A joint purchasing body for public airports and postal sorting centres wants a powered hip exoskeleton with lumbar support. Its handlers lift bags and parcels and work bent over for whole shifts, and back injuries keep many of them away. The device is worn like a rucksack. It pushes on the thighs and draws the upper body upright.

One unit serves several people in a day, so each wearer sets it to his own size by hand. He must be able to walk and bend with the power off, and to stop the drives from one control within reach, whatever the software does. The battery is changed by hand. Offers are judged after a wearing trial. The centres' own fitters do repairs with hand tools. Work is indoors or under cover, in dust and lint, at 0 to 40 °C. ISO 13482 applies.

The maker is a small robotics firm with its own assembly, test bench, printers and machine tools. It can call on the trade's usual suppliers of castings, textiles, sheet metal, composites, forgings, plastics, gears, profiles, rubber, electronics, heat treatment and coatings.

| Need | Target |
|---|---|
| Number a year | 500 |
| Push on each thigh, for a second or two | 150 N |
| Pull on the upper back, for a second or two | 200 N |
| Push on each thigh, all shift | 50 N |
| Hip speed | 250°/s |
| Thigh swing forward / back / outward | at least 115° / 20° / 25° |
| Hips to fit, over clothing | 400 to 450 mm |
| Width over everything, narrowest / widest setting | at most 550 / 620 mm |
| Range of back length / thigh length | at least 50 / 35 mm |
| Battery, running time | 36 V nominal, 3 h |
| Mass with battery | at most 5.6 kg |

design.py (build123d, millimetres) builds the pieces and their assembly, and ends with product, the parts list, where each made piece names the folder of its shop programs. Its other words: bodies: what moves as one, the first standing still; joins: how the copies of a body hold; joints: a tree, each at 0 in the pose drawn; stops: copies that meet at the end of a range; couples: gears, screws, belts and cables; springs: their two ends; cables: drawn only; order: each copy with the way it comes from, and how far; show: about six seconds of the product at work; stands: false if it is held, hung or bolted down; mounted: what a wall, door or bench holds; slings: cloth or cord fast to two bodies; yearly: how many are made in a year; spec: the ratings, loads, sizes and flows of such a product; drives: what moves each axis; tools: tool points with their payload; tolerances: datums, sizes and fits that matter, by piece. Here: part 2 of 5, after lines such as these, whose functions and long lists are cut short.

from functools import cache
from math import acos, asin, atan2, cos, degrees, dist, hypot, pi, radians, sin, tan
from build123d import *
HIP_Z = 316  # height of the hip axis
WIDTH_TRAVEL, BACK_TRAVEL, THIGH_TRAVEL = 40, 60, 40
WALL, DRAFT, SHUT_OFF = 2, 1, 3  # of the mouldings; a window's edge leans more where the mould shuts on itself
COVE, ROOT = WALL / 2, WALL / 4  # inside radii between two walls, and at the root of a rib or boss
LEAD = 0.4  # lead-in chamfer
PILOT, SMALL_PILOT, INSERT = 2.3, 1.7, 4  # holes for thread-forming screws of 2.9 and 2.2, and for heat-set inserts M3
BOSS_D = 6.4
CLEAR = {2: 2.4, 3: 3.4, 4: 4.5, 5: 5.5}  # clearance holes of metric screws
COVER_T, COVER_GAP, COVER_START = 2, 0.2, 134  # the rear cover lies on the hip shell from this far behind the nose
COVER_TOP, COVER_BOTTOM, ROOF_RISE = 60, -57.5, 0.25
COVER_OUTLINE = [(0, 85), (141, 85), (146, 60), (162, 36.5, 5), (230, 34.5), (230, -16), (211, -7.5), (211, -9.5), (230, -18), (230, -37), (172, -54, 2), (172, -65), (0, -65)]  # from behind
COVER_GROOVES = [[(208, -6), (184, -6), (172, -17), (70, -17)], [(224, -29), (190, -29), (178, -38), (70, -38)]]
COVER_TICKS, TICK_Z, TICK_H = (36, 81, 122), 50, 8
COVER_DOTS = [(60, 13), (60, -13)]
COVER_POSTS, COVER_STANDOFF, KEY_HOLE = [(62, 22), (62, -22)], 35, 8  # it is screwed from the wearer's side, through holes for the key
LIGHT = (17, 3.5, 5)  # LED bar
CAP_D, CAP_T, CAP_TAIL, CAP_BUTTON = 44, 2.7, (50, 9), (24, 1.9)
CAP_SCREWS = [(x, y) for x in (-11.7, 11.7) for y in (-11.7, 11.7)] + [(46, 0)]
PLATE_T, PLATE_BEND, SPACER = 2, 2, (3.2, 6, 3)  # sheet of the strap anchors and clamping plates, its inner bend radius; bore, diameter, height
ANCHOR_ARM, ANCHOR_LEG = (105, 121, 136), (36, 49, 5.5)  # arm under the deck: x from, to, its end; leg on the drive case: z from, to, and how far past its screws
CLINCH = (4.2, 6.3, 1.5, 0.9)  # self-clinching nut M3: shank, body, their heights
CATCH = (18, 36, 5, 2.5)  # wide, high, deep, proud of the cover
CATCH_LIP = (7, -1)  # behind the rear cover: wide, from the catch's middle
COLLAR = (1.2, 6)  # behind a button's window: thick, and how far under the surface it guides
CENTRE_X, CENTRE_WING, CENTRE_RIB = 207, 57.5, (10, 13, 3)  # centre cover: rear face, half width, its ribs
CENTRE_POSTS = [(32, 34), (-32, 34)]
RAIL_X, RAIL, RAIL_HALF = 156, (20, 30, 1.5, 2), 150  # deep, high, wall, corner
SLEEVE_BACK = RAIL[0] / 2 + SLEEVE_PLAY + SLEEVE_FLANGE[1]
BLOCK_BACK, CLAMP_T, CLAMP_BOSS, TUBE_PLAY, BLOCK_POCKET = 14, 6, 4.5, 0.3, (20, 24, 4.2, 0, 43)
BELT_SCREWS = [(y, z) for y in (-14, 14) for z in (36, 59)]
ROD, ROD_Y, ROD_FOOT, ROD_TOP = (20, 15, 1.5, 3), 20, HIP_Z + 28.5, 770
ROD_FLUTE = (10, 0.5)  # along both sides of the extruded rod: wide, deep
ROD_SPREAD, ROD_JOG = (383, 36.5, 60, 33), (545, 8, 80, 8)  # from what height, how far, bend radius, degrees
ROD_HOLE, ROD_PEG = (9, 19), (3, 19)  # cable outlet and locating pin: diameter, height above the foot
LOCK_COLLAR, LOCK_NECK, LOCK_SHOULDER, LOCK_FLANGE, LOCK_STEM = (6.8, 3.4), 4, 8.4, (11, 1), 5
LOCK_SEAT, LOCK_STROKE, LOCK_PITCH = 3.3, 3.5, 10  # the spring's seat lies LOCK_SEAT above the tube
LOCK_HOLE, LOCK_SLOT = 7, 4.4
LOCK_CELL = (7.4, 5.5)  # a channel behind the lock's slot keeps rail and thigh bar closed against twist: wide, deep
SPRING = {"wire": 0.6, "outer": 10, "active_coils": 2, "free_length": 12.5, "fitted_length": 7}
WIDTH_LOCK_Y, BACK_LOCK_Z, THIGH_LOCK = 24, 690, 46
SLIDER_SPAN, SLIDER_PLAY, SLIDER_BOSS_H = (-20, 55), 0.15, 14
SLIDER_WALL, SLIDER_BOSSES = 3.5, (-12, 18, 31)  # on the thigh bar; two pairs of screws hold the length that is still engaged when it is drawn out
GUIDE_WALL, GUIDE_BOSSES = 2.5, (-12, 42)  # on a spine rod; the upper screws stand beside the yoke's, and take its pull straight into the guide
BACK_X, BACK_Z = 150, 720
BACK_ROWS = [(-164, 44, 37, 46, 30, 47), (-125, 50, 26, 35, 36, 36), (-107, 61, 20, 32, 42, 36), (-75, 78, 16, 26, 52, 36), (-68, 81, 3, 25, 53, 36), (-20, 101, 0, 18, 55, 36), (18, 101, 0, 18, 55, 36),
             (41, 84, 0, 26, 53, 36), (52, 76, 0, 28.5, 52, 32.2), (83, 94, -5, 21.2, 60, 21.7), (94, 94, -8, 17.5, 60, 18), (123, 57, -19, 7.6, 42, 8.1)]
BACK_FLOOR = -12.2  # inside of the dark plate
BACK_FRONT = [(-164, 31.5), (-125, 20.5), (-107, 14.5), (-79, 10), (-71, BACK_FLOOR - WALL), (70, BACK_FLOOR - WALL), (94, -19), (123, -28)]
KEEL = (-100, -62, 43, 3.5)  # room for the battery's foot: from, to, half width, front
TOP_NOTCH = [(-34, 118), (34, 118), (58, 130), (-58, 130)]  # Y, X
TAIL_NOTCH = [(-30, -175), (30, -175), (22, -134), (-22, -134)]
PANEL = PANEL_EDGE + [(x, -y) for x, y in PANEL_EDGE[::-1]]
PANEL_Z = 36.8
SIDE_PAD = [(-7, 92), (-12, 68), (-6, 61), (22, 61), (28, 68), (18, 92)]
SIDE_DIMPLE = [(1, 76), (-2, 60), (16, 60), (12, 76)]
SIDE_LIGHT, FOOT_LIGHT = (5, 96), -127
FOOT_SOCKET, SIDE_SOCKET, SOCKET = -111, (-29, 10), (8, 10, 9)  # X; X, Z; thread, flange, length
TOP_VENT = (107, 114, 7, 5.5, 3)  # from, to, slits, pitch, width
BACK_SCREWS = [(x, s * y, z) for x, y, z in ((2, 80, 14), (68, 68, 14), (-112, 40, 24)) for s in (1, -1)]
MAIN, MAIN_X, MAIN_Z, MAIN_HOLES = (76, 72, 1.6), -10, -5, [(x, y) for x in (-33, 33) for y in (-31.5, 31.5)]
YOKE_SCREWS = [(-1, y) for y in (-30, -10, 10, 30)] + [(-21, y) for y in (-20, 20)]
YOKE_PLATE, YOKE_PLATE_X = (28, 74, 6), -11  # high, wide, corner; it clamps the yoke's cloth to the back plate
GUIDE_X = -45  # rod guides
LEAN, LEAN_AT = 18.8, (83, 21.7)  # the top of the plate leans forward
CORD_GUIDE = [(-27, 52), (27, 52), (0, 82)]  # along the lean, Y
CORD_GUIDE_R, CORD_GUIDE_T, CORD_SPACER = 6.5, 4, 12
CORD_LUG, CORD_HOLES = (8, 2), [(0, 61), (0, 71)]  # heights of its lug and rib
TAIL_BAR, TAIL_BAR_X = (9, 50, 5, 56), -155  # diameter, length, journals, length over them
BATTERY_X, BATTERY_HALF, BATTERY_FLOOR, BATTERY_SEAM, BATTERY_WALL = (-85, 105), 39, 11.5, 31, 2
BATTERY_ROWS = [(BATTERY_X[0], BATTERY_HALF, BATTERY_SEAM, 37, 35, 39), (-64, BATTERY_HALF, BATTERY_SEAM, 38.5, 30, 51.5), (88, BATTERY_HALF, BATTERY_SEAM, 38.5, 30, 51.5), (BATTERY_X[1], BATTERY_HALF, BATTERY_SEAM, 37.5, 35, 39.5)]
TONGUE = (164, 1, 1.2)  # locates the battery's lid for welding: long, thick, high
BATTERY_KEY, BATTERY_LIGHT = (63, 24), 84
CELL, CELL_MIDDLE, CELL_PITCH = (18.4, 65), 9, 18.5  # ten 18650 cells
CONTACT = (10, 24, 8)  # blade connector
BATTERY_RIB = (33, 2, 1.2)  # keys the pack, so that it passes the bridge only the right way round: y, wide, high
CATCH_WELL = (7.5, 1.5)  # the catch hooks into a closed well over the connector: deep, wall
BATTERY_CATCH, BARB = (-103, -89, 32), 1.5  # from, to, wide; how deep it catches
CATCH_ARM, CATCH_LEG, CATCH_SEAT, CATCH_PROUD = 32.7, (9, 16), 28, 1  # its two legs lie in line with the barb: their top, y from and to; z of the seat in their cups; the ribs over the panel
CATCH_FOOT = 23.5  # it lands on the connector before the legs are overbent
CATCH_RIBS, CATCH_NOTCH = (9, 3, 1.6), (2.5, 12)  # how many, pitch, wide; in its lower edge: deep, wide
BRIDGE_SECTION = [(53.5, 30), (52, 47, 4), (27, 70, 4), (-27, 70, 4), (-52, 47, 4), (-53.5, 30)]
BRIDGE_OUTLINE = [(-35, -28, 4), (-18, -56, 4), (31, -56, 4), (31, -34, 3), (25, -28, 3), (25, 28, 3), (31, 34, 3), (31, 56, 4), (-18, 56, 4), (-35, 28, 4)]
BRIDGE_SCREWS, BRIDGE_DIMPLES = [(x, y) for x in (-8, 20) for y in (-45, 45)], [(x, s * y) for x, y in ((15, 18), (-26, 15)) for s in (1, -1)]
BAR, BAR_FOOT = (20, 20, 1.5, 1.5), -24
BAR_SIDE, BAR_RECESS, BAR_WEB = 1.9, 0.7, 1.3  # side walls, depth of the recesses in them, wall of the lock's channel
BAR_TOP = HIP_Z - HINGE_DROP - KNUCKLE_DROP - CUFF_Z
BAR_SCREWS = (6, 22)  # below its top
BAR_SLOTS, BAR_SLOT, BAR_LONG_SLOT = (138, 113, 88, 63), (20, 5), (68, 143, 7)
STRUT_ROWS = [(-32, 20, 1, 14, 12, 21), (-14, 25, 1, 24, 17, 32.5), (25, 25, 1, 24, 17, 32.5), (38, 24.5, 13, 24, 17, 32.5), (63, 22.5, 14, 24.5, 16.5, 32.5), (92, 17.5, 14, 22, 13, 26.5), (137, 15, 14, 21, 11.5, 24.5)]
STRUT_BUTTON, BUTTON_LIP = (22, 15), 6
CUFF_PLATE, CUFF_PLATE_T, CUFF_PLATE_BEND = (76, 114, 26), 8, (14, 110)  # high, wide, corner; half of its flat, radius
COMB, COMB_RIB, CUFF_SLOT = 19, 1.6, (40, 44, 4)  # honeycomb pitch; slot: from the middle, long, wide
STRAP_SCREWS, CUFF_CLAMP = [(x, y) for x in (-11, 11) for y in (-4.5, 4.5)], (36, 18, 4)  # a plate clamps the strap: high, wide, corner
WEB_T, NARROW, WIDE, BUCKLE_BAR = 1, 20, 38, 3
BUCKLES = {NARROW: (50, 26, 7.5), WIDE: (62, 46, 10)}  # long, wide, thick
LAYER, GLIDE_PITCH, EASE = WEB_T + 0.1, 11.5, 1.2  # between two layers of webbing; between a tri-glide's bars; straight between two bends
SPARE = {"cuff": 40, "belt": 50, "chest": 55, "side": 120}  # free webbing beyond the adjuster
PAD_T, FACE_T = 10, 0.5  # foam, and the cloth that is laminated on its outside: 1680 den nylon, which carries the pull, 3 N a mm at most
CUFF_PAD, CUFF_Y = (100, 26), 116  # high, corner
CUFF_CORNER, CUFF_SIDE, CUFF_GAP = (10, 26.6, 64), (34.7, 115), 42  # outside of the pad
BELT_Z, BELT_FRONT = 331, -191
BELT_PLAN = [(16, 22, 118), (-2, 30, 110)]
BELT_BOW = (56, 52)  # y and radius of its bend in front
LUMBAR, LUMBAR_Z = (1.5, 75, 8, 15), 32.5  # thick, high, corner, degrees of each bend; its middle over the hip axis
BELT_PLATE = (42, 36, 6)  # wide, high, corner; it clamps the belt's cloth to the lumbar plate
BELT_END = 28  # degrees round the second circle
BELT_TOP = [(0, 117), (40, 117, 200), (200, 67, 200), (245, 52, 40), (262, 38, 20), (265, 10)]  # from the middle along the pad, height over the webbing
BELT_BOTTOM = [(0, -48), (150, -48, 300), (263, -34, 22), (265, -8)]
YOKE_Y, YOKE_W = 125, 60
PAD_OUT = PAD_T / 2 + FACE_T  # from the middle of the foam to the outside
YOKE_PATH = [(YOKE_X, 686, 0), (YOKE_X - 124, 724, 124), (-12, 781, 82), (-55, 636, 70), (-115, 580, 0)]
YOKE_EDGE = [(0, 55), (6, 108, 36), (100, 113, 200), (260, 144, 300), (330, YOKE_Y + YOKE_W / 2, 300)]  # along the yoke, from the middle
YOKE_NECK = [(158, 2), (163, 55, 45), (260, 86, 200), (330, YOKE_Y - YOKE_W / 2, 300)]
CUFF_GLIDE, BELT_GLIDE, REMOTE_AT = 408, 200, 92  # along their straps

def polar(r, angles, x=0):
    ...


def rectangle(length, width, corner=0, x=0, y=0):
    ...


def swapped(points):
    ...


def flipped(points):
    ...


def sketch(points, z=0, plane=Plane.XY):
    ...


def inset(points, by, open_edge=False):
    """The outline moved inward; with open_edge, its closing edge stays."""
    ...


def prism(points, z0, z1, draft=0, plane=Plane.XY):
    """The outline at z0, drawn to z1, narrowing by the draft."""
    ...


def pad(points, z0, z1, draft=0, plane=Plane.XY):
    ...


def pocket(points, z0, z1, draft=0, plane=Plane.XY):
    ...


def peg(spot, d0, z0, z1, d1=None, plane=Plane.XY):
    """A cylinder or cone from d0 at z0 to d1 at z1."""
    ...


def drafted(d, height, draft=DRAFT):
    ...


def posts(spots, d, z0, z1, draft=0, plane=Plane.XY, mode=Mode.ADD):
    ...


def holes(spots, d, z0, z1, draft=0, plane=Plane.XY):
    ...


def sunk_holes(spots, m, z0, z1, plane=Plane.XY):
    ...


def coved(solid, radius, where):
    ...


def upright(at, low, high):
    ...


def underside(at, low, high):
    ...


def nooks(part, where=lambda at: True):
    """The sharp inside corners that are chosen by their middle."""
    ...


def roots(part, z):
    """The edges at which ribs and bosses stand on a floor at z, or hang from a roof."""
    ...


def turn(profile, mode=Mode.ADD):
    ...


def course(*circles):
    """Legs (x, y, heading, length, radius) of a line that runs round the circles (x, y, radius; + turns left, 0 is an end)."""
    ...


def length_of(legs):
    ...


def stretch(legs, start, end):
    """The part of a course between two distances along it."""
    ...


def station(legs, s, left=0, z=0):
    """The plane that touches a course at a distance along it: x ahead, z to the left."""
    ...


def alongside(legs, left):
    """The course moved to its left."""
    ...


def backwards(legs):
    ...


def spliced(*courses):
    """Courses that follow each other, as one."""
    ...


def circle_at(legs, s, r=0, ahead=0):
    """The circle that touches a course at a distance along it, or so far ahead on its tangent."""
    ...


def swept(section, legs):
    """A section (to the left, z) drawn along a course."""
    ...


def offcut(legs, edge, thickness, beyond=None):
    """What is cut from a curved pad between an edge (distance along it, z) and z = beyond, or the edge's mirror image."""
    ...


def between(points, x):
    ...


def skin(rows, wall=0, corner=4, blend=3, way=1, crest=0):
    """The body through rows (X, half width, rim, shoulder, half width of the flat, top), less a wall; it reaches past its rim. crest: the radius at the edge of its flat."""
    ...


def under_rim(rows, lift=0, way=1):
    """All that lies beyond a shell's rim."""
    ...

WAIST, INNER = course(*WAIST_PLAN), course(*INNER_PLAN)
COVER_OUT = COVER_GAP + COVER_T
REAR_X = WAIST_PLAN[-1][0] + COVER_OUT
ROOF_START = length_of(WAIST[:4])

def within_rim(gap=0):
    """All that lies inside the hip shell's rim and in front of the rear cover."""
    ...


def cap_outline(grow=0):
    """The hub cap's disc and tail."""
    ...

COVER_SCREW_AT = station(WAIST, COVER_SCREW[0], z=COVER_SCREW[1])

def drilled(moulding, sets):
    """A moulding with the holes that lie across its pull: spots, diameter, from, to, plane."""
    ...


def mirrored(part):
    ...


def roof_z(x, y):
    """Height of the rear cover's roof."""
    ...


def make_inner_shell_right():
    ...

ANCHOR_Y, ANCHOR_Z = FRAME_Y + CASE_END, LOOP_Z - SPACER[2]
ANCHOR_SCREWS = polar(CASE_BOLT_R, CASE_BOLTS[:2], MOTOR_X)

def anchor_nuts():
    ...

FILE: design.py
def anchor_outlines():
    """The arm seen from above, and the leg from the side, each up to the bend."""
    (near, far, end), (low, high, past), bend = ANCHOR_ARM, ANCHOR_LEG, PLATE_T + PLATE_BEND
    (rear, _), (front, _) = ANCHOR_SCREWS
    arm = [(far, ANCHOR_Y - bend), (far, end, 5), (near + 4, end, 5), (near, ANCHOR_Y - 2 * bend), (near, ANCHOR_Y - bend)]
    leg = [(near, ANCHOR_Z - bend), (near, high, 1), (front - past, high - 1, 5), (front - past, low, 5), (rear + past, low, 5), (rear + past, high, 3), (far, high, 1), (far, ANCHOR_Z - bend)]
    return arm, leg


def make_strap_anchor_right():
    """Takes the side strap's pull from the loop to the drive case"""
    (arm, leg), (near, far, _), bend = anchor_outlines(), ANCHOR_ARM, PLATE_T + PLATE_BEND
    with BuildPart() as anchor:
        pad(arm, ANCHOR_Z - PLATE_T, ANCHOR_Z)
        pad(leg, -ANCHOR_Y, PLATE_T - ANCHOR_Y, plane=Plane.XZ)
        revolve(sketch(rectangle(far - near, PLATE_T, 0, (near + far) / 2, ANCHOR_Y - PLATE_T / 2), ANCHOR_Z - bend), Axis((0, ANCHOR_Y - bend, ANCHOR_Z - bend), (1, 0, 0)), 90)
        holes(anchor_nuts(), CLINCH[0], ANCHOR_Z - PLATE_T, ANCHOR_Z)
        holes(ANCHOR_SCREWS, CLEAR[4], -ANCHOR_Y, PLATE_T - ANCHOR_Y, plane=Plane.XZ)
    return anchor.part


def make_strap_anchor_left():
    return mirrored(make_strap_anchor_right())


def make_inner_shell_left():
    return mirrored(make_inner_shell_right())


def cover_section(depth, wall=0):
    """The rear cover across its length, moved inward by the wall."""
    line = [(COVER_OUT - depth, COVER_BOTTOM - depth * 0.03), (COVER_OUT, COVER_BOTTOM, 4), (COVER_OUT, COVER_TOP, 4), (COVER_OUT - depth, COVER_TOP + depth * ROOF_RISE)]
    return inset(line, wall, open_edge=True)


def cover_lengths(section, start=COVER_START):
    """A section of the rear cover, shallow round the corner and deep behind it."""
    return swept(section(22), stretch(WAIST, start, ROOF_START)) + swept(section(56), stretch(WAIST, ROOF_START, length_of(WAIST)))


@cache
def rear_cover_moulding():
    inside, nose = REAR_X - COVER_T, station(WAIST, COVER_START)
    post_x = RAIL_X + SLEEVE_BACK + COVER_STANDOFF
    with BuildPart() as cover:
        add(cover_lengths(lambda depth: cover_section(depth) + cover_section(depth, COVER_T)[::-1]))
        add(within_rim(), mode=Mode.SUBTRACT)
        add(prism(COVER_OUTLINE, 100, 230, plane=Plane.YZ), mode=Mode.INTERSECT)
        for z, side in ((-COVER_OUTLINE[4][1], 1), (-COVER_OUTLINE[9][1] + 2.5, -1)):  # its round front corners
            pocket([(-1, z - 3 * side), (14, z - 3 * side), (14, z - 0.8 * side), (0.2, z, 8), (-0.2, z + 12 * side), (-1, z + 12 * side)], -4, 6, plane=nose)
        with BuildPart(mode=Mode.SUBTRACT):  # style lines and ticks
            for line in COVER_GROOVES:
                pad(line + [(y, z - 1.6) for y, z in line[::-1]], 120, 230, plane=Plane.YZ)
            for y in COVER_TICKS:
                pad(rectangle(1.2, TICK_H, 0, y, TICK_Z), 120, 230, plane=Plane.YZ)
            posts(COVER_DOTS, 2, 120, 230, plane=Plane.YZ)
            pad(rectangle(CATCH[0] + 7, CATCH[1] + 7, 5, WIDTH_LOCK_Y), 120, 230, plane=Plane.YZ)
            add(Compound(swept(rectangle(3, 130, 0, COVER_OUT + 1), stretch(WAIST, COVER_START + 12, length_of(WAIST)))).fuse(), mode=Mode.INTERSECT)
        pocket(rectangle(24, 11, 4.5, 4), COVER_OUT + 0.5, COVER_OUT - 1, 55, COVER_SCREW_AT)
        posts(COVER_POSTS, 2 * INSERT, post_x, inside + 1, -DRAFT / 2, Plane.YZ)
        holes(COVER_POSTS, INSERT, post_x, inside, plane=Plane.YZ)
        window, back = rectangle(CATCH[0] + 0.6, CATCH[1] + 0.6, 3.3, WIDTH_LOCK_Y), REAR_X - COLLAR[1]
        with BuildPart():  # a collar keeps the pressed catch in its window
            pad(inset(window, -COLLAR[0] - 0.2), inside + 0.5, back, DRAFT, Plane.YZ)
            pocket(rectangle(2 * (WIDTH_LOCK_Y + CATCH_LIP[1]) + CATCH_LIP[0] + 0.8, 2 * CATCH[1]), back - 1, REAR_X, plane=Plane.YZ)
        pocket(window, back - 1, REAR_X + 1, plane=Plane.YZ)
    return cover.part


REAR_COVER_DRILLED = [([(0, 0)], CLEAR[3], COVER_OUT - 0.9, -0.5, COVER_SCREW_AT)]


@cache
def make_rear_cover_right():
    return drilled(rear_cover_moulding(), REAR_COVER_DRILLED)


def make_rear_cover_left():
    return mirrored(make_rear_cover_right())


def centre_section(wall=0):
    """The centre cover from the side; it slides inside both rear covers."""
    front, gap = RAIL_X + BLOCK_BACK + 0.5, COVER_T + 0.6
    line = [(front, COVER_BOTTOM + gap - 0.8), (CENTRE_X, COVER_BOTTOM + gap, 5), (CENTRE_X, roof_z(CENTRE_X, 0) - gap, 5), (front, roof_z(front, 0) - gap)]
    return swapped(inset(line, wall, open_edge=True))


def centre_wings():
    return prism(rectangle(2 * CENTRE_WING, 160), RAIL_X + BLOCK_BACK, REAR_X, SHUT_OFF)


def make_centre_cover():
    across, (near, far, high) = Plane((0, 0, 0), (0, 1, 0), (1, 0, 0)), CENTRE_RIB
    with BuildPart() as cover:
        pad(centre_section() + centre_section(WALL)[::-1], -CENTRE_WING, CENTRE_WING, plane=across)
        add(centre_wings(), mode=Mode.INTERSECT)
        for side in (1, -1):
            with BuildPart():
                pad(centre_section(-high) + centre_section(1)[::-1], -CENTRE_WING, CENTRE_WING, plane=across)
                add(prism(rectangle(far - near + 0.4, 160, 0, side * (near + far) / 2), RAIL_X + BLOCK_BACK, REAR_X, DRAFT / 2), mode=Mode.INTERSECT)
            pocket(rectangle(50, 12, 5, side * (WIDTH_LOCK_Y + 19)), CENTRE_X - WALL - 1, CENTRE_X + 1)  # for the lock pins
        for z in (-20, 22):
            pocket(rectangle(2 * near - 1, 1.2, 0, 0, z), CENTRE_X - 0.5, CENTRE_X + 1)
        sunk_holes(CENTRE_POSTS, 3, CENTRE_X, CENTRE_X - WALL - 1)
    return cover.part


def make_width_catch():
    """Captive between its lock pin and the rear cover; it stays in its window when pushed."""
    wide, high, deep, proud = CATCH
    with BuildPart() as catch:
        pad(rectangle(wide, high, 3), -deep, proud, DRAFT)
        chamfer(catch.edges().group_by(Axis.Z)[-1], 1)
        pad(rectangle(CATCH_LIP[0], high + 6, 1.5, CATCH_LIP[1]), -deep, -COVER_T)
        pocket(rectangle(wide - 4, high - 4, 1.5), -deep, proud - WALL, DRAFT)
        posts([(0, 0)], LOCK_STEM + 3.4, proud - WALL / 2, -9, DRAFT / 2)
        holes([(0, 0)], LOCK_STEM + 0.3, -9, proud - WALL, DRAFT / 2)
    return catch.part


def make_hub_cap():
    with BuildPart() as cap:
        extrude(cap_outline(), CAP_T)
        posts([(0, 0)], CAP_BUTTON[0], CAP_T, CAP_T + CAP_BUTTON[1], 15)
        holes([(0, 0)], CAP_BUTTON[0] - 7, 0, CAP_T, 15)  # cored out
        holes(CAP_SCREWS, CLEAR[2], 0, CAP_T)
        holes(CAP_SCREWS, 4.6, 1.1, CAP_T)
    return cap.part


# ---- Back plate and battery

def slider_bosses(wide, wall, stations):
    """The screws on both sides of a slider."""
    return [(x, s * (wide / 2 + wall + 4)) for x in stations for s in (1, -1)]


BACK = tuple(BACK_ROWS)
PLATE = tuple((x, between([r[:2] for r in BACK], x), -between([(r[0], r[2]) for r in BACK], x), -z - 0.4, between([r[:2] for r in BACK], x) - 12, -z)
              for x, z in ((x, between(BACK_FRONT, x)) for x in (-164, -125, -107, -79, -71, -20, 18, 52, 70, 83, 94, 123)))
ROD_TOP_Y, ROD_TOP_X = ROD_Y + ROD_SPREAD[1], RAIL_X - ROD_JOG[1]
LEANING = Plane((LEAN_AT[0], 0, LEAN_AT[1]), (cos(radians(LEAN)), 0, -sin(radians(LEAN))), (sin(radians(LEAN)), 0, cos(radians(LEAN))))
TAIL_BAR_Z = between([(r[0], r[2]) for r in BACK], TAIL_BAR_X)
BACK_LOCK = (BACK_LOCK_Z - BACK_Z, -ROD_TOP_Y)
GUIDE_SCREWS = [(GUIDE_X + x, s * ROD_TOP_Y + y) for s in (1, -1) for x, y in slider_bosses(ROD[1], GUIDE_WALL, GUIDE_BOSSES)]
CATCH_SCREWS, CONTACT_SCREWS = [(-124, 14.5), (-124, -14.5)], [(BATTERY_X[0] - 7, 16), (BATTERY_X[0] - 7, -16)]
CONTACT_Z = BATTERY_FLOOR + BATTERY_WALL
MAIN_SCREWS = [(MAIN_X + x, y) for x, y in MAIN_HOLES]


def notches(wall, way=1, corner=0):
    """The notches between the horns and between the prongs of the tail."""
    return [prism([(x, y, corner) for x, y, _ in inset(swapped(notch), -wall)], z - way * 40, z + way * 40, -DRAFT) for notch, z in ((TOP_NOTCH, -10), (TAIL_NOTCH, 32))]


def channel(wall=0):
    """The battery's channel, open at the top."""
    return prism(rectangle(220 + 2 * wall, 2 * (BATTERY_HALF + wall) + 0.2, 0.6 + wall, BATTERY_X[0] - 0.2 + 110), BATTERY_FLOOR - wall, 45, -DRAFT / 2)


def back_room(wall):
    return skin(BACK, wall).cut(*notches(wall), channel(wall))


def crown_plane(x, y):
    """The back shell's sloping flank at a point."""
    w, shoulder, flat, top = [between([(r[0], r[k]) for r in BACK], x) for k in (1, 3, 4, 5)]
    slope = (top - shoulder) / (w - flat)
    return Plane((x, y, top - slope * (abs(y) - flat)), (1, 0, 0), (0, slope * (1 if y > 0 else -1), 1))


BACK_LIGHTS = [crown_plane(SIDE_LIGHT[0], s * SIDE_LIGHT[1]).offset(0.3) for s in (1, -1)] + [Plane((FOOT_LIGHT, 0, PANEL_Z), (0, 1, 0), (0, 0, 1))]
SIDE_WALL = [(r[0], r[1]) for r in BACK]
FLARE, SIDE_SLOPE = (between(SIDE_WALL, SIDE_SOCKET[0] + 1) - between(SIDE_WALL, SIDE_SOCKET[0])), tan(radians(2 * DRAFT))
SOCKETS = [Plane((FOOT_SOCKET, 0, BACK[5][5])), Plane((SIDE_SOCKET[0], between(SIDE_WALL, SIDE_SOCKET[0]) - SIDE_SLOPE * SIDE_SOCKET[1] + 0.05, SIDE_SOCKET[1]), (1, FLARE, 0), (-FLARE, 1, SIDE_SLOPE))]
CORD_SCREWS = [(x, s * y) for s in (1, -1) for x, y in CORD_GUIDE]


def catch_outline():
    (low, high, wide), (deep, notch) = BATTERY_CATCH, CATCH_NOTCH
    half = [(high, wide / 2), (low + deep, wide / 2), (low, wide / 2 - deep), (low, notch / 2 + deep / 2), (low + deep, notch / 2 - deep / 2)]
    return half + flipped(half)


def battery_rib(play=0):
    """In the channel's floor; with play, the groove for it, which is open at the pack's foot."""
    y, wide, _ = BATTERY_RIB
    start, end = BATTERY_X[0] + 5 - 30 * play, BACK[8][0] + 3 * play
    return rectangle(end - start, wide + 2 * play, 0, (start + end) / 2, y)


def shell_mouth(grow=0):
    """In the channel's foot, for the connector and the catch"""
    return prism(rectangle(13 + 2 * grow, CONTACT[1] + 0.2 + 2 * grow, 0, BATTERY_X[0] + 2), BATTERY_SEAM + 0.5 + grow, BATTERY_FLOOR - WALL - 1, -SHUT_OFF)


def tail_bar_seat():
    return peg((TAIL_BAR_X, TAIL_BAR_Z), TAIL_BAR[2] + 0.3, -TAIL_BAR[3] / 2 - 0.3, TAIL_BAR[3] / 2 + 0.3, plane=Plane.XZ)


@cache
def back_shell_moulding():
    inside = BACK[5][5] - WALL
    with BuildPart() as shell:
        add(skin(BACK))
        pad(PANEL, inside + 1, PANEL_Z)
        with BuildPart():  # the two raised side pads
            for outline in (SIDE_PAD, flipped(SIDE_PAD)):
                pad(outline, 10, 40)
            for outline in (SIDE_DIMPLE, flipped(SIDE_DIMPLE)):
                pocket(outline, 10, 40)
            add(skin(BACK, -1.4), mode=Mode.INTERSECT)
        add([*notches(0), channel(), back_room(WALL), under_rim(BACK)], mode=Mode.SUBTRACT)
        with BuildPart():  # bosses
            for x, y, z in BACK_SCREWS:
                posts([(x, y)], BOSS_D, z, 40, -DRAFT / 2)
            posts([BACK_LOCK], 9.5, ROD_TOP_X - BACK_X + ROD[0] / 2 + LOCK_SEAT + SPRING["fitted_length"] + LOCK_FLANGE[1], 40, -DRAFT / 2)
            posts(CATCH_SCREWS, BOSS_D, CATCH_SEAT, 40, -DRAFT / 2)
            add(skin(BACK, WALL / 2), mode=Mode.INTERSECT)
        add([peg((x, y), PILOT, z, z + 9.5, drafted(PILOT, 9.5, DRAFT / 2)) for x, y, z in BACK_SCREWS], mode=Mode.SUBTRACT)
        holes(CATCH_SCREWS, PILOT, CATCH_SEAT, inside + 0.5, DRAFT / 2)
        holes([BACK_LOCK], LOCK_STEM + 0.7, 40, 10, DRAFT / 2)
        holes([(0, 0)], SOCKET[1] + 0.6, 0, 2, plane=SOCKETS[0])
        holes([(0, 0)], SOCKET[0] + 0.2, -WALL - 1, 1, plane=SOCKETS[0])
        holes(BRIDGE_SCREWS, CLEAR[3], inside - 1, 40)
        pocket([(x + (x > sum(BATTERY_CATCH[:2]) / 2), y) for x, y, _ in inset(catch_outline(), -0.5)], inside - 0.1, 40)  # wider towards the battery, where the pad tilts
        pad(battery_rib(), BATTERY_FLOOR - 0.5, BATTERY_FLOOR + BATTERY_RIB[2] - 0.2, DRAFT)
        add(shell_mouth(), mode=Mode.SUBTRACT)
        low, high, count, pitch, wide = TOP_VENT
        for y in (pitch * (k - count / 2) for k in range(count)):
            pocket([(low, y - 2), (low, y - 2 + wide), (high, y + 3 + wide), (high, y + 3)], 3, 20)
        for at in BACK_LIGHTS:
            flat = Plane(at.origin, at.x_dir, (0, 0, 1))
            pocket(rectangle(LIGHT[0] + 0.1, LIGHT[1] + 0.1), 1, -4, plane=at)
            pocket(rectangle(LIGHT[0] + 0.1, LIGHT[1]), 1.5, -4.5, plane=flat)
        posts(CORD_SCREWS, 10, -1.5, -WALL - 1, 30, LEANING)  # seats for the screws' heads
        add(tail_bar_seat(), mode=Mode.SUBTRACT)
    return shell.part


BACK_SHELL_DRILLED = [(CORD_SCREWS, CLEAR[3], 0.1, -WALL - 1.5, LEANING), ([(0, 0)], SOCKET[0] + 0.2, 0.1, -WALL - 1, SOCKETS[1])]


def make_back_shell():
    return drilled(back_shell_moulding(), BACK_SHELL_DRILLED)


def plate_wells(wall, foot=lambda x: -40):
    """Wells in the dark plate, through which the shell's screws are driven."""
    return [peg((x, y), 6.2 + 2 * wall, z - WALL + wall, foot(x), drafted(6.2 + 2 * wall, z - WALL + wall - foot(x), -DRAFT / 2)) for x, y, z in BACK_SCREWS]


def keel(wall):
    low, high, half, front = KEEL
    return coved(prism(rectangle(high - low - 2 * wall, 2 * (half - wall), 5 - wall, (low + high) / 2), front + wall, 22, -2 * DRAFT), WALL + COVE - wall, underside)


def plate_room(wall):
    return skin(PLATE, wall, 2, 2, -1).fuse(keel(wall)).cut(*notches(wall, -1, wall), *plate_wells(wall))


def rod_ways():
    return [prism(rectangle(16, ROD[1] + 0.6, 0, -75.5, s * ROD_TOP_Y), ROD_TOP_X - BACK_X + ROD[0] / 2 + 0.5, -30, -SHUT_OFF) for s in (1, -1)]


@cache
def make_back_plate():
    rim = [(r[0], 0, -r[2]) for r in BACK]
    with BuildPart() as plate:
        add([skin(PLATE, 0, 2, 2, -1), keel(0)])
        fillet(nooks(plate.part), COVE)
        add([*notches(0, -1), plate_room(WALL), under_rim(rim, way=-1)], mode=Mode.SUBTRACT)
        fillet([edge for edge in nooks(plate.part, lambda at: not TAIL_NOTCH[2][1] + 5 < at.X < TOP_NOTCH[0][1] - 5) if edge.length > 10], COVE)  # behind the notches' walls
        add(plate_wells(WALL, lambda x: between(BACK_FRONT, x) + WALL + 2))  # the wells stand above the rim
        add(plate_wells(0) + rod_ways() + [peg((x, y), CLEAR[3], z - WALL - 1, z + 1) for x, y, z in BACK_SCREWS], mode=Mode.SUBTRACT)
        posts(MAIN_SCREWS, BOSS_D, MAIN_Z, BACK_FLOOR - 0.5, -DRAFT)
        holes(MAIN_SCREWS, PILOT, MAIN_Z, BACK_FLOOR - WALL - 1)
        posts(YOKE_SCREWS, BOSS_D, MAIN_Z - 0.5, BACK_FLOOR - 0.5, -DRAFT)
        holes(YOKE_SCREWS, PILOT, MAIN_Z - 1.3, BACK_FLOOR - WALL - 1)  # blind, so that no screw reaches the board
        holes(GUIDE_SCREWS, CLEAR[3], BACK_FLOOR + 1, BACK_FLOOR - WALL - 1)
        posts(CONTACT_SCREWS, BOSS_D, CONTACT_Z + 2, KEEL[3] + WALL - 0.5, -DRAFT)
        fillet([edge for z in (BACK_FLOOR, KEEL[3] + WALL) for edge in roots(plate.part, z) if edge.is_closed], ROOT)
        holes(CONTACT_SCREWS, PILOT, CONTACT_Z + 2, KEEL[3] + WALL, DRAFT / 2)
        add(tail_bar_seat(), mode=Mode.SUBTRACT)
    return plate.part


BATTERY = tuple(BATTERY_ROWS)
CELL_Z = BATTERY_FLOOR + BATTERY_WALL + CELL[0] / 2
CELL_ROWS = [((k - 2) * CELL_PITCH / 2, CELL_Z + k % 2 * CELL_PITCH * sin(radians(60))) for k in range(5)]


def tongue(side, play=0):
    """On the inner half of a long wall of the battery."""
    long, thick, _ = TONGUE
    return rectangle(long + 2 * play, thick + 2 * play, 0, sum(BATTERY_X) / 2, side * (BATTERY_HALF - BATTERY_WALL + thick / 2))


def lid_room():
    """Inside the battery's lid, with all its corners rounded"""
    room = skin(BATTERY, BATTERY_WALL, 3, 1.5, crest=COVE)
    plan = coved(prism(battery_outline(BATTERY_WALL - 0.02), BATTERY_SEAM, BATTERY[1][5], 2 * DRAFT), COVE, upright)
    middle = (room & Face.make_rect(400, 400, Plane.XZ)).face()
    ends = [corner for corner in middle.vertices() if BATTERY_SEAM < corner.Z < BATTERY[-1][5]]
    return room & plan & Solid.extrude(Pos(0, -BATTERY_HALF, 0.02) * middle.fillet_2d(COVE, ends), (0, 2 * BATTERY_HALF, 0))


def make_battery_lid():
    top = BATTERY[1][5]
    with BuildPart() as lid:
        add(skin(BATTERY, 0, 3, 1.5))
        add([lid_room(), under_rim(BATTERY)], mode=Mode.SUBTRACT)
        for side in (1, -1):  # fences at the cells' ends, and grooves for the tray's tongues
            pad(rectangle(1.6, 24, 0, CELL_MIDDLE + side * (CELL[1] + 1.4)), top - 1, CELL_ROWS[1][1] - 1, DRAFT / 2)
            pocket(tongue(side, 0.1), BATTERY_SEAM - 1, BATTERY_SEAM + TONGUE[2] + 0.1)
        fillet(roots(lid.part, top - BATTERY_WALL), ROOT)
        with BuildPart():  # the well for the catch reaches down to the connector
            pad(rectangle(CATCH_WELL[0] + CATCH_WELL[1], CONTACT[1] - 0.3, 0, BATTERY_X[0] + (CATCH_WELL[0] + CATCH_WELL[1]) / 2), CONTACT_Z + CONTACT[2] + 0.1, top, -DRAFT / 2)
            pocket(rectangle(2 * CATCH_WELL[0], CONTACT[1] - 0.3 - 2 * CATCH_WELL[1], COVE, BATTERY_X[0]), CONTACT_Z + CONTACT[2], top, DRAFT / 2)
            add(skin(BATTERY, BATTERY_WALL / 2, 3, 1.5) + prism(battery_outline(0.05), BATTERY_SEAM, BATTERY_FLOOR, DRAFT), mode=Mode.INTERSECT)
        fillet(nooks(lid.part, lambda at: at.X < BATTERY_X[0] + 2 * CATCH_WELL[0] and abs(at.Y) < CONTACT[1] and at.Z > BATTERY_SEAM + 1), ROOT)
        holes([(BATTERY_KEY[0], 0)], BATTERY_KEY[1] + 0.2, top - 0.5, top + 1)
        pocket(rectangle(2, 6, 0, BATTERY_KEY[0] + 8), top - 3, top)  # for the key's tail
        pocket(rectangle(LIGHT[1] + 0.1, LIGHT[0] + 0.1, 0, BATTERY_LIGHT), top - 3.5, top + 1)
        with BuildPart(mode=Mode.SUBTRACT):  # two nicks in the upper bevel, and one in the lower
            for y in (-24, 24):
                pad(rectangle(8, 1.4, 0, 96, y), 40, top)
            pad(rectangle(5, 22, 0, BATTERY_X[0] + 4.5), 36, top)
            add(skin(BATTERY, 0.5, 3, 1.5), mode=Mode.SUBTRACT)
    return lid.part


def battery_outline(wall=0):
    return inset(rectangle(BATTERY_X[1] - BATTERY_X[0], 2 * BATTERY_HALF, 0, sum(BATTERY_X) / 2), wall)


def make_battery_tray():
    floor = BATTERY_FLOOR + BATTERY_WALL
    with BuildPart() as tray:
        pad(battery_outline(), BATTERY_SEAM, BATTERY_FLOOR, DRAFT)
        fillet(tray.edges().filter_by(lambda e: e.center().Z < BATTERY_SEAM - 1), BATTERY_WALL + COVE)
        add(coved(prism(battery_outline(BATTERY_WALL), BATTERY_SEAM, floor, DRAFT), COVE, lambda at, *_: at.Z < BATTERY_SEAM - 1), mode=Mode.SUBTRACT)
        for side in (1, -1):  # fences round the cells
            pad(rectangle(2 * CELL[1], 1.6, 0, CELL_MIDDLE, side * (CELL_PITCH + CELL[0] / 2 + 1.1)), floor - 0.5, CELL_Z + 1, DRAFT / 2)
            pad(rectangle(1.6, 44, 0, CELL_MIDDLE + side * (CELL[1] + 1.4)), floor - 0.5, CELL_Z + 3, DRAFT / 2)
            pad(tongue(side), BATTERY_SEAM, BATTERY_SEAM + TONGUE[2])
        fillet(roots(tray.part, floor), ROOT)
        pad(inset(battery_rib(0.1), -1.2), floor, floor + BATTERY_RIB[2] - 0.5, DRAFT)
        pocket(battery_rib(0.3), BATTERY_FLOOR - 0.5, BATTERY_FLOOR + BATTERY_RIB[2], DRAFT)
        pocket(rectangle(8, CONTACT[1] + 0.1, 0, BATTERY_X[0]), floor, BATTERY_SEAM + 1, -DRAFT / 2)  # mouth for the connector and the catch
    return tray.part

def bridge_body(wall=0):
    return prism(inset(BRIDGE_SECTION, wall, open_edge=True), -50, 50, plane=Plane.YZ) & prism(inset(BRIDGE_OUTLINE, wall), 30, 75, 2 * DRAFT)


def make_battery_bridge():
    top = BRIDGE_SECTION[2][1]
    with BuildPart() as bridge:
        add(bridge_body())
        add(bridge_body(WALL), mode=Mode.SUBTRACT)
        with BuildPart():
            posts(BRIDGE_SCREWS, BOSS_D, PANEL_Z, top, -DRAFT / 2)
            add(bridge_body(WALL / 2), mode=Mode.INTERSECT)
        split(bisect_by=Plane.XY.offset(PANEL_Z))
        add(skin(BATTERY, -0.3, 3, 1.5), mode=Mode.SUBTRACT)
        holes(BRIDGE_SCREWS, PILOT, PANEL_Z, PANEL_Z + 13, DRAFT / 2)
        holes(BRIDGE_DIMPLES, 3.5, top - 1, top + 1)
        for y in (-21, 21):
            pocket(rectangle(20, 2, 0.8, -6, y), top - 1, top + 1)
            pocket(rectangle(23, 10, 2, -6, y + (4 if y > 0 else -4)), top - 0.4, top + 1)
        pad(rectangle(18, 18, 5, -5), top - 1, top + 0.6)  # badge
    return bridge.part


def make_battery_catch():
    """A ribbed pad on two springy legs, which pull in line with the barb behind the battery's lid; 8 N on the pad lowers the barb by 2.2."""
    (low, high, wide), (count, pitch, rib), (near, far) = BATTERY_CATCH, CATCH_RIBS, CATCH_LEG
    arm, tip, root, top = CATCH_ARM, BATTERY_X[0] + BATTERY_WALL, CATCH_SCREWS[0][0], PANEL_Z + CATCH_PROUD
    with BuildPart() as catch:
        pad(catch_outline(), arm - WALL, top - 0.8, DRAFT)
        pocket(rectangle(high - low - 7, wide - 4, 0.6, (low + high) / 2 + 1), arm - WALL, top - 2.6, DRAFT)
        for y in (pitch * (k - (count - 1) / 2) for k in range(count)):
            start = low + 1 + CATCH_NOTCH[0] * (abs(y) < CATCH_NOTCH[1] / 2 + pitch / 2)
            pad(rectangle(high - 1 - start, rib, 0, (start + high - 1) / 2, y), top - 1, top)
        for side in (1, -1):  # legs, with a cup round each of the shell's bosses
            pad(rectangle(low + CATCH_NOTCH[0] - root, far - near, 0, (low + CATCH_NOTCH[0] + root) / 2, side * (near + far) / 2), arm - WALL, arm)
        posts(CATCH_SCREWS, BOSS_D + 4, arm, CATCH_SEAT - WALL, DRAFT / 2)
        holes(CATCH_SCREWS, BOSS_D + 0.4, CATCH_SEAT, arm, -DRAFT / 2)
        holes(CATCH_SCREWS, CLEAR[3], CATCH_SEAT - WALL, CATCH_SEAT)
        hook = [(high - 2, CATCH_FOOT), (high - 0.4, CATCH_FOOT), (high, BATTERY_SEAM - 2.4), (tip + 4.5, BATTERY_SEAM - 2), (tip + 4.5, BATTERY_SEAM - 0.8), (tip + 1, BATTERY_SEAM + BARB), (tip + 0.3, BATTERY_SEAM + BARB),
                (tip + 0.3, BATTERY_SEAM), (high - 2, BATTERY_SEAM)]
        pad(hook, -7, 7, plane=Plane.XZ)
    return catch.part


def make_cord_guide():
    corners = inset([(x, y, 0.001) for x, y in CORD_GUIDE], -CORD_GUIDE_R)
    (x0, y0), _, (_, y1) = CORD_GUIDE
    with BuildPart() as guide:
        pad(corners, 0, CORD_GUIDE_T)
        with BuildSketch(Plane.XY.offset(CORD_GUIDE_T)):
            for side in (1, -1):
                with Locations((side * x0 / 2, (y0 + y1) / 2)):
                    SlotOverall(22, 3.6, rotation=side * degrees(atan2(y1 - y0, -x0)))
        extrude(amount=-CORD_GUIDE_T, mode=Mode.SUBTRACT)
        pad(rectangle(8, 18, 3.9, 0, y0 + 14), CORD_GUIDE_T, CORD_GUIDE_T + CORD_LUG[1])
        pad([(-9, y0 - CORD_GUIDE_R, 1), (9, y0 - CORD_GUIDE_R, 1), (5, y0, 1), (-5, y0, 1)], CORD_GUIDE_T, CORD_GUIDE_T + CORD_LUG[0])
        holes(CORD_HOLES, 3.5, 0, CORD_GUIDE_T + CORD_LUG[1])
        sunk_holes(CORD_GUIDE, 3, CORD_GUIDE_T, 0)
    return guide.part


TAIL_BAR_PROFILE = [(0, TAIL_BAR[3] / 2), (TAIL_BAR[2], TAIL_BAR[3] / 2, LEAD), (TAIL_BAR[2], TAIL_BAR[1] / 2), (TAIL_BAR[0], TAIL_BAR[1] / 2, LEAD),
                    (TAIL_BAR[0], -TAIL_BAR[1] / 2, LEAD), (TAIL_BAR[2], -TAIL_BAR[1] / 2), (TAIL_BAR[2], -TAIL_BAR[3] / 2, LEAD), (0, -TAIL_BAR[3] / 2)]
TAIL_BAR_HOLES = [(0, -14), (0, 0), (0, 14)]


def make_tail_bar():
    with BuildPart() as bar:
        turn(TAIL_BAR_PROFILE)
        holes(TAIL_BAR_HOLES, 4, -5, 5, plane=Plane.YZ)
    return bar.part


ROD_LEGS = []  # straight, way of the bend after it (x, y), radius, degrees
ROD_HEIGHT = ROD_FOOT
for (start, shift, radius, angle), way in ((ROD_SPREAD, (0, 1)), (ROD_JOG, (-1, 0))):
    slant = (shift - 2 * radius * (1 - cos(radians(angle)))) / sin(radians(angle))
    ROD_LEGS += [(start - ROD_HEIGHT, way, radius, angle), (slant, (-way[0], -way[1]), radius, angle)]
    ROD_HEIGHT = start + 2 * radius * sin(radians(angle)) + slant * cos(radians(angle))
ROD_LEGS.append((ROD_TOP - ROD_HEIGHT, None, 0, 0))


def rod_section():
    (deep, wide, wall, corner), (flute, low) = ROD, ROD_FLUTE
    half = [(deep / 2, -wide / 2, corner), (deep / 2, wide / 2, corner), (flute / 2 + low, wide / 2), (flute / 2, wide / 2 - low), (-flute / 2, wide / 2 - low), (-flute / 2 - low, wide / 2)]
    return half + [(-x, -y, *r) for x, y, *r in half], rectangle(deep - 2 * wall, wide - 2 * wall, corner - wall)


def lock_section(size, side, web, more=0):
    """Outline, bore and lock channel of an extruded tube; x runs towards the lock. more: the bore is so much smaller all round."""
    (deep, wide, wall, corner), (cell, depth) = size, LOCK_CELL
    half = [(-deep / 2 + wall, wide / 2 - side, 0.6), (deep / 2 - wall, wide / 2 - side, 0.6), (deep / 2 - wall, cell / 2 + web, 0.6), (deep / 2 - depth - web, cell / 2 + web, 3)]
    return rectangle(deep, wide, corner), inset(half + flipped(half), more), rectangle(depth - wall, cell, 1, (deep - depth - wall) / 2)


BAR_SECTION, RAIL_SECTION = lock_section(BAR, BAR_SIDE, BAR_WEB), lock_section(RAIL, RAIL[2], RAIL[2])


def extruded(section, x0, x1, z=0):
    """Along x, with the lock's channel on top."""
    across, (outline, *rooms) = Plane((0, 0, z), (0, 0, 1), (1, 0, 0)), section
    pad(outline, x0, x1, plane=across)
    for room in rooms:
        pocket(room, x0, x1, plane=across)


def keyway(first, travel, z0, z1, way=(1, 0), plane=Plane.XY):
    """A row of holes for a lock pin's collar, joined by a slot for its neck."""
    spots = [(first[0] + way[0] * k, first[1] + way[1] * k) for k in range(0, travel + 1, LOCK_PITCH)]
    holes(spots, LOCK_HOLE, z0, z1, plane=plane)
    middle = [(a + b) / 2 for a, b in zip(spots[0], spots[-1])]
    pocket(rectangle(travel if way[0] else LOCK_SLOT, LOCK_SLOT if way[0] else travel, 0, *middle), z0, z1, plane=plane)


def bent_rod():
    with BuildPart() as rod:
        at, section = Plane.XY, sketch(rod_section()[0]) - sketch(rod_section()[1])
        for straight, way, radius, angle in ROD_LEGS:
            extrude(at * section, straight, dir=at.z_dir)
            at = at.offset(straight)
            if way:
                toward = at.x_dir * way[0] + at.y_dir * way[1]
                axis = Axis(at.origin + toward * radius, at.z_dir.cross(toward))
                add(Solid.revolve((at * section).face(), angle, axis))
                at = Plane(Location(axis.position) * Location((0, 0, 0), axis.direction, angle) * Location(-axis.position) * at.location)
        holes([(0, ROD_HOLE[1])], ROD_HOLE[0], 0, ROD[0], plane=Plane.YZ)
        holes([(0, ROD_PEG[1])], ROD_PEG[0] + 0.1, 0, -ROD[0], plane=Plane.YZ)
    return rod.part


def make_spine_rod_left():
    return mirrored(bent_rod())


def make_spine_rod_right():
    with BuildPart() as rod:
        add(bent_rod())
        keyway((ROD_SPREAD[1], BACK_LOCK_Z - ROD_FOOT), BACK_TRAVEL, -ROD_JOG[1], ROD[0], (0, 1), Plane.YZ)
    return rod.part


# ---- Thigh

STRUT = tuple(STRUT_ROWS)
STRUT_SCREWS = slider_bosses(BAR[1], SLIDER_WALL, SLIDER_BOSSES)
PLATE_Z = -0.2  # the cuff plate's face towards the bar


def make_thigh_bar():
    """The cuff twists it with 19.5 N m at the peak: the long slot opens only into the lock's channel, and the side slots are blind."""
    deep, wide, wall, _ = BAR
    with BuildPart() as bar:
        extruded(BAR_SECTION, BAR_FOOT, BAR_TOP, deep / 2)
        keyway((THIGH_LOCK - THIGH_TRAVEL, 0), THIGH_TRAVEL, deep - wall - 1, deep)
        with BuildSketch(Plane.XY.offset(deep)):
            with Locations((sum(BAR_LONG_SLOT[:2]) / 2, 0)):
                SlotOverall(BAR_LONG_SLOT[1] - BAR_LONG_SLOT[0], BAR_LONG_SLOT[2])
        extrude(amount=-wall - 1, mode=Mode.SUBTRACT)
        for way in (1, -1):
            with BuildSketch(Plane.XZ.offset(way * wide / 2)):
                with Locations(*[(x, deep / 2) for x in BAR_SLOTS]):
                    SlotOverall(*BAR_SLOT)
            extrude(amount=-way * BAR_RECESS, mode=Mode.SUBTRACT)
        holes([(BAR_TOP - x, deep / 2) for x in BAR_SCREWS], CLEAR[3], -wide, wide, plane=Plane.XZ)
        holes([(BAR_TOP - BAR_SCREWS[0], 0)], CLEAR[3], deep / 2, deep)
        holes([(BAR_TOP - BAR_SCREWS[0], 0)], 6, deep - wall - 1, deep)
    return bar.part


def strut_mouth(grow=0):
    """Where the bar leaves the cover."""
    return prism(rectangle(8 + 2 * grow, BAR[1] + 0.6 + 2 * grow, 0, STRUT[-1][0]), BAR[0] + 0.5 + grow, 0, -SHUT_OFF)


def make_strut_cover():
    top = STRUT[2][5]
    with BuildPart() as cover:
        add(skin(STRUT, 0, 3, 5))
        add([skin(STRUT, WALL, 3, 5), under_rim(STRUT)], mode=Mode.SUBTRACT)
        add(strut_mouth(), mode=Mode.SUBTRACT)
        with BuildPart():
            posts(STRUT_SCREWS, BOSS_D, SLIDER_BOSS_H, top, -DRAFT / 2)
            add(skin(STRUT, WALL / 2, 3, 5), mode=Mode.INTERSECT)
        holes(STRUT_SCREWS, PILOT, SLIDER_BOSS_H, top - 5, DRAFT / 2)
        window = rectangle(STRUT_BUTTON[0] + 0.5, STRUT_BUTTON[1] + 0.5, 2.2, THIGH_LOCK)
        with BuildPart():  # a collar guides the button through its stroke
            pad(inset(window, -COLLAR[0] - 0.2), top - 1, top - COLLAR[1], DRAFT)
            pocket(rectangle(2 * STRUT_BUTTON[0], BUTTON_LIP + 0.6, 0, THIGH_LOCK), top - COLLAR[1], top)
        pocket(window, top - COLLAR[1], top + 1)
    return cover.part


def make_strut_button():
    """Captive between its lock pin and the strut cover."""
    long, wide = STRUT_BUTTON
    with BuildPart() as button:
        pad(rectangle(long, wide, 2), -WALL - 1.2, 0, DRAFT / 2)
        pad(rectangle(long + 2.5, BUTTON_LIP, 2), -WALL - 1.2, -WALL)  # lips behind the cover
        pocket(rectangle(long - 3, wide - 3, 1), -WALL - 1.2, -2)
        holes([(0, 0)], LOCK_FLANGE[0] + 0.3, -2, BAR[0] + LOCK_SEAT + SPRING["fitted_length"] + LOCK_FLANGE[1] - STRUT[2][5])
    return button.part


CUFF_FACE = Plane((0, 0, PLATE_Z), (0, 1, 0), (1, 0, 0))
CUFF_BEND = [(CUFF_PLATE_BEND[0], -CUFF_PLATE_T - CUFF_PLATE_BEND[1], -CUFF_PLATE_BEND[1]), (70, -22.5, 0)]
CUFF_BACK = course(*[(-x, z, r) for x, z, r in CUFF_BEND[::-1]], *CUFF_BEND)


def cuff_layer(z0, z1, half=60):
    """A curved layer of the cuff plate, measured from its back at the pad towards the bar."""
    solids = swept(rectangle(z1 - z0, 2 * half, 0, (z0 + z1) / 2), CUFF_BACK)
    return CUFF_FACE * solids[0].fuse(*solids[1:])


def make_cuff_plate():
    outline, deep = rectangle(*CUFF_PLATE), -24
    slots = [rectangle(CUFF_SLOT[1], CUFF_SLOT[2], 1.9, 0, s * CUFF_SLOT[0]) for s in (1, -1)]
    combs = [(COMB * (i + j % 2 / 2), COMB * sin(radians(60)) * j) for i in range(-3, 3) for j in range(-3, 4)]
    with BuildPart() as plate:
        add(cuff_layer(0, CUFF_PLATE_T))
        add(prism(outline, deep, 1, DRAFT), mode=Mode.INTERSECT)
        with BuildPart(mode=Mode.PRIVATE) as honeycomb:
            add([prism([(x + u, y + v, COVE) for u, v in polar((COMB - COMB_RIB) / 2 / cos(radians(30)), range(30, 360, 60))], deep, 1, -DRAFT / 2) for x, y in combs if abs(x) < CUFF_PLATE[0] / 2 + 5])
            add(prism(inset(outline, 3), deep, 1, -DRAFT / 2), mode=Mode.INTERSECT)
            add([prism(inset(slot, -2), deep, 1, DRAFT / 2) for slot in slots], mode=Mode.SUBTRACT)
            posts(STRUT_SCREWS, 10, deep, 1, DRAFT / 2, mode=Mode.SUBTRACT)
            posts(STRAP_SCREWS, BOSS_D + 0.4, deep, 1, DRAFT / 2, mode=Mode.SUBTRACT)
            add(cuff_layer(WALL, CUFF_PLATE_T + 1), mode=Mode.INTERSECT)
        cells = [coved(cell, COMB_RIB / 2, upright) if abs(cell.center().Y) < COMB else cell for cell in honeycomb.solids()]  # a wider radius beside the bosses
        add([coved(cell, ROOT, lambda *edge: upright(*edge) or underside(*edge)) for cell in cells], mode=Mode.SUBTRACT)
        add([prism(slot, deep, 1, -DRAFT / 2) for slot in slots], mode=Mode.SUBTRACT)
        holes(STRUT_SCREWS, CLEAR[3], deep, 1)
        holes(STRUT_SCREWS, 6, PLATE_Z - WALL, deep, -DRAFT / 2)
        holes(STRAP_SCREWS, PILOT, deep, 1)
    return plate.part


# ---- Pads and straps

def band(legs, width, spots=(), d=3):
    """Webbing along a course, with holes at (distance along it, z)."""
    with BuildPart() as strap:
        add(swept(rectangle(WEB_T, width), legs))
        for s, z in spots:
            holes([(0, 0)], d, -WEB_T, WEB_T, plane=station(legs, s, z=z))
    return strap.part


def pad_layer(shape, face=False):
    """The foam of a pad, or its cloth face. shape: course, the side that is outside, half width, edges, the window for a clamping plate (distance along it, z, outline), and the holes in the cloth under that plate, with their diameter."""
    legs, outside, half, edges, (s, z, window), spots, bore = shape
    with BuildPart() as layer:
        add(swept(rectangle(FACE_T, 2 * half, 0, outside * (PAD_T + FACE_T) / 2) if face else rectangle(PAD_T, 2 * half), legs))
        for edge, beyond in edges:
            add(offcut(legs, edge, 2 * PAD_OUT, beyond * (half + 20) if beyond else None), mode=Mode.SUBTRACT)
        if face and spots:
            for s, z in spots:
                holes([(0, 0)], bore, -PAD_T, PAD_T, plane=station(legs, s, z=z))
        else:
            pocket(window, -PAD_T, PAD_T, plane=station(legs, s, z=z))
    return layer.part


def window_for(long, wide, corner):
    return rectangle(long + 1.6, wide + 1.6, corner + 0.8)


def clamping_plate(size, spots, d):
    with BuildPart() as plate:
        pad(rectangle(*size), 0, PLATE_T)
        holes(spots, d, 0, PLATE_T)
    return plate.part


BELT_PLATE_Z = sum(z for _, z in BELT_SCREWS) / len(BELT_SCREWS)
CLAMPING_PLATES = {"Yoke clamp": (YOKE_PLATE, [(x - YOKE_PLATE_X, y) for x, y in YOKE_SCREWS], 3.2), "Belt clamp": (BELT_PLATE, [(y, z - BELT_PLATE_Z) for y, z in BELT_SCREWS], CLEAR[4]), "Cuff clamp": (CUFF_CLAMP, STRAP_SCREWS, 3.2)}


def make_yoke_clamp():
    return clamping_plate(*CLAMPING_PLATES["Yoke clamp"])


def make_belt_clamp():
    return clamping_plate(*CLAMPING_PLATES["Belt clamp"])


def make_cuff_clamp():
    return clamping_plate(*CLAMPING_PLATES["Cuff clamp"])


BAR_R = (BUCKLE_BAR + WEB_T) / 2  # webbing round a buckle's bar


def sewn_round(before, bar, side, tail=14):
    """The last two stops of a strap that comes from a circle, goes round a bar and back."""
    heading = course(before, (*bar, side * BAR_R))[0][2]
    return [(*bar, side * BAR_R), (bar[0] - tail * cos(heading) - side * BAR_R * sin(heading), bar[1] - tail * sin(heading) + side * BAR_R * cos(heading), 0)]


def doubled_back(legs, out, s, spare):
    """A strap that comes to a buckle's bar, goes round it and runs back on its own outside; both layers weave through a tri-glide, s along it. Gives the course and the glide's place."""
    bar, reach = circle_at(legs, length_of(legs), out * BAR_R), GLIDE_PITCH + EASE
    for _ in range(8):
        first, last = [circle_at(legs, s + way * reach, out * (BAR_R + LAYER), -way * EASE) for way in (-1, 1)]
        ends, reach = (s - reach, s + reach), reach + GLIDE_PITCH - dist(first, last) / 2
    middle = Vector(first[:2]) / 2 + Vector(last[:2]) / 2
    weave = course(circle_at(legs, ends[0]), first, (middle.X, middle.Y, -out * BAR_R), last, circle_at(legs, ends[1]))
    inner = spliced(stretch(legs, 0, ends[0]), weave, stretch(legs, ends[1], length_of(legs)))
    end = length_of(inner) - EASE
    outer = backwards(alongside(stretch(inner, s - spare, end - 14), out * LAYER))
    bight = course(circle_at(inner, end), bar, circle_at(outer, 0, -out * 8), circle_at(outer, EASE))
    along = (Vector(last[:2]) - middle).normalized()
    return spliced(stretch(inner, 0, end), bight, stretch(outer, EASE, length_of(outer))), Plane(middle, along, (-out * along.Y, out * along.X, 0))


def laddered(circles, end_bar, locking_bar, way, spare):
    """A strap that passes a ladder lock's end bar and goes round its locking bar; under load it pinches its own free end against the end bar."""
    past, round_bar = (*end_bar, way * (BAR_R + LAYER)), (*locking_bar, way * BAR_R)
    standing = course(*circles, past, round_bar)
    free = backwards(alongside(standing[:-2], way * LAYER))
    return spliced(standing[:-1], course(past, round_bar, (*end_bar, -way * BAR_R), circle_at(free, EASE)), stretch(free, EASE, spare))


def on_circle(circle, angle, lead):
    """An end that leaves a circle at an angle, and runs straight on by lead (+ anticlockwise)."""
    x, y, r = circle
    a = radians(angle)
    return x + abs(r) * cos(a) - lead * sin(a), y + abs(r) * sin(a) + lead * cos(a), 0


def cuff_circles(grow):
    """Clockwise round the right cuff, from its inner front corner."""
    x, y, r = CUFF_CORNER
    return [(a, b, -c - grow) for a, b, c in ((-x, -y, r), (CUFF_SIDE[0], 0, CUFF_SIDE[1]), (-x, y, r), (x, y, r), (-CUFF_SIDE[0], 0, CUFF_SIDE[1]), (x, -y, r))]


def cuff_courses():
    inner, outer = cuff_circles(-PAD_OUT), cuff_circles(WEB_T / 2)
    pad_legs = course(on_circle(inner[0], 270 - CUFF_GAP - 10, 10), *inner, on_circle(inner[-1], 270, -5))
    x, y, _ = on_circle((*outer[0][:2], CUFF_CORNER[2] + BUCKLES[WIDE][2] / 2), 222, 0)
    buckle = Plane((x, y, 0), (sin(radians(222)), -cos(radians(222)), 0), (cos(radians(222)), sin(radians(222)), 0))
    bars = [tuple(buckle.from_local_coords((s * (BUCKLES[WIDE][0] / 2 - BUCKLE_BAR / 2), 0, 0)))[:2] for s in (1, -1)]
    strap_legs = course(*sewn_round((*outer[1][:2], -outer[1][2]), bars[0], -1)[::-1][:1], (*bars[0], BAR_R), *outer[1:], (*bars[1], BAR_R))
    return pad_legs, *doubled_back(strap_legs, 1, CUFF_GLIDE, SPARE["cuff"]), buckle


CUFF_COURSE, CUFF_STRAP, CUFF_GLIDE_AT, CUFF_BUCKLE = cuff_courses()
CUFF_EDGE = [(-0.5, 15), (0.5, CUFF_PAD[0] / 2, CUFF_PAD[1]), (length_of(CUFF_COURSE) - 0.5, CUFF_PAD[0] / 2, CUFF_PAD[1]), (length_of(CUFF_COURSE) + 0.5, 15)]
CUFF_STRAP_HOLES = [(length_of(CUFF_STRAP[:6]) + CUFF_STRAP[6][3] / 2 + y, z) for z, y in STRAP_SCREWS]


CUFF_SHAPE = (CUFF_COURSE, 1, CUFF_PAD[0] / 2 + 2, [(CUFF_EDGE, 1), (flipped(CUFF_EDGE)[::-1], -1)], (length_of(CUFF_COURSE[:6]) + CUFF_COURSE[6][3] / 2, 0, swapped(window_for(*CUFF_CLAMP))), [], 0)


def make_cuff_pad():
    return pad_layer(CUFF_SHAPE)


def make_cuff_face():
    return pad_layer(CUFF_SHAPE, True)


def make_cuff_strap():
    return band(CUFF_STRAP, WIDE, spots=CUFF_STRAP_HOLES)


def belt_courses():
    circles = [(x, y, r - PAD_OUT) for x, y, r in BELT_PLAN]
    half = circles + [on_circle(circles[1], 90 + BELT_END - 5, 12)]
    front, bar = (*BELT_PLAN[1][:2], BELT_PLAN[1][2] + WEB_T / 2), (BELT_FRONT, BUCKLES[WIDE][0] / 2 - BUCKLE_BAR / 2)
    bow = (BELT_FRONT + BELT_BOW[1] + BAR_R, *BELT_BOW)
    strap = course(on_circle(front, 90, -16), front, bow, (*bar, -BAR_R))
    return course(*[(x, -y, r) for x, y, r in half[::-1]], *half), *doubled_back(strap, -1, BELT_GLIDE, SPARE["belt"])


BELT_COURSE, BELT_STRAP, BELT_GLIDE_AT = belt_courses()
BELT_MIDDLE = length_of(BELT_COURSE) / 2
BELT_EDGES = [[(BELT_MIDDLE + side * p[0] * (BELT_MIDDLE + 0.5) / edge[-1][0], *p[1:]) for side in (-1, 1) for p in edge[1:][::side]] for edge in (BELT_TOP, BELT_BOTTOM)]
BELT_HOLES = [(BELT_MIDDLE + y, HIP_Z + z - BELT_Z) for y, z in BELT_SCREWS]


BELT_SHAPE = (BELT_COURSE, -1, BELT_TOP[0][1] + 2, list(zip(BELT_EDGES, (1, -1))), (BELT_MIDDLE, HIP_Z + BELT_PLATE_Z - BELT_Z, window_for(*BELT_PLATE)), BELT_HOLES, 4.5)


def make_belt_pad():
    return pad_layer(BELT_SHAPE)


def make_belt_face():
    return pad_layer(BELT_SHAPE, True)


LUMBAR_BEND = (*BELT_PLAN[0][:2], BELT_PLAN[0][2] + LUMBAR[0] / 2)
LUMBAR_HALF = [LUMBAR_BEND, on_circle(LUMBAR_BEND, LUMBAR[3], LUMBAR[2] + 1)]
LUMBAR_COURSE = course(*[(x, -y, r) for x, y, r in LUMBAR_HALF[::-1]], *LUMBAR_HALF)
LUMBAR_HOLES = [(length_of(LUMBAR_COURSE) / 2 + y, z - LUMBAR_Z, d) for spots, d in ((BELT_SCREWS, CLEAR[4]), ([(s * COVER_POSTS[0][0], COVER_POSTS[0][1]) for s in (1, -1)], KEY_HOLE)) for y, z in spots]


def make_lumbar_plate():
    """Spreads the 587 N with which the frame bears on the pelvis"""
    thick, high, corner, _ = LUMBAR
    with BuildPart() as plate:
        add(swept(rectangle(thick, high), LUMBAR_COURSE))
        fillet(plate.edges().filter_by(lambda e: abs(e.length - thick) < 1e-3), corner)
        for s, z, d in LUMBAR_HOLES:
            holes([(0, 0)], d, -thick, thick, plane=station(LUMBAR_COURSE, s, z=z))
    return plate.part


def make_belt_strap():
    return band(BELT_STRAP, WIDE)


YOKE = course(*[(x, z - BACK_Z, r) for x, z, r in YOKE_PATH])
YOKE_L = length_of(YOKE)
YOKE_OUTER = [(-0.5, YOKE_EDGE[0][1])] + YOKE_EDGE[1:] + [(YOKE_L - 0.5, YOKE_Y + YOKE_W / 2, 22), (YOKE_L + 0.5, YOKE_Y + 2)]
YOKE_INNER = YOKE_NECK + [(YOKE_L - 0.5, YOKE_Y - YOKE_W / 2, 22), (YOKE_L + 0.5, YOKE_Y - 2)]
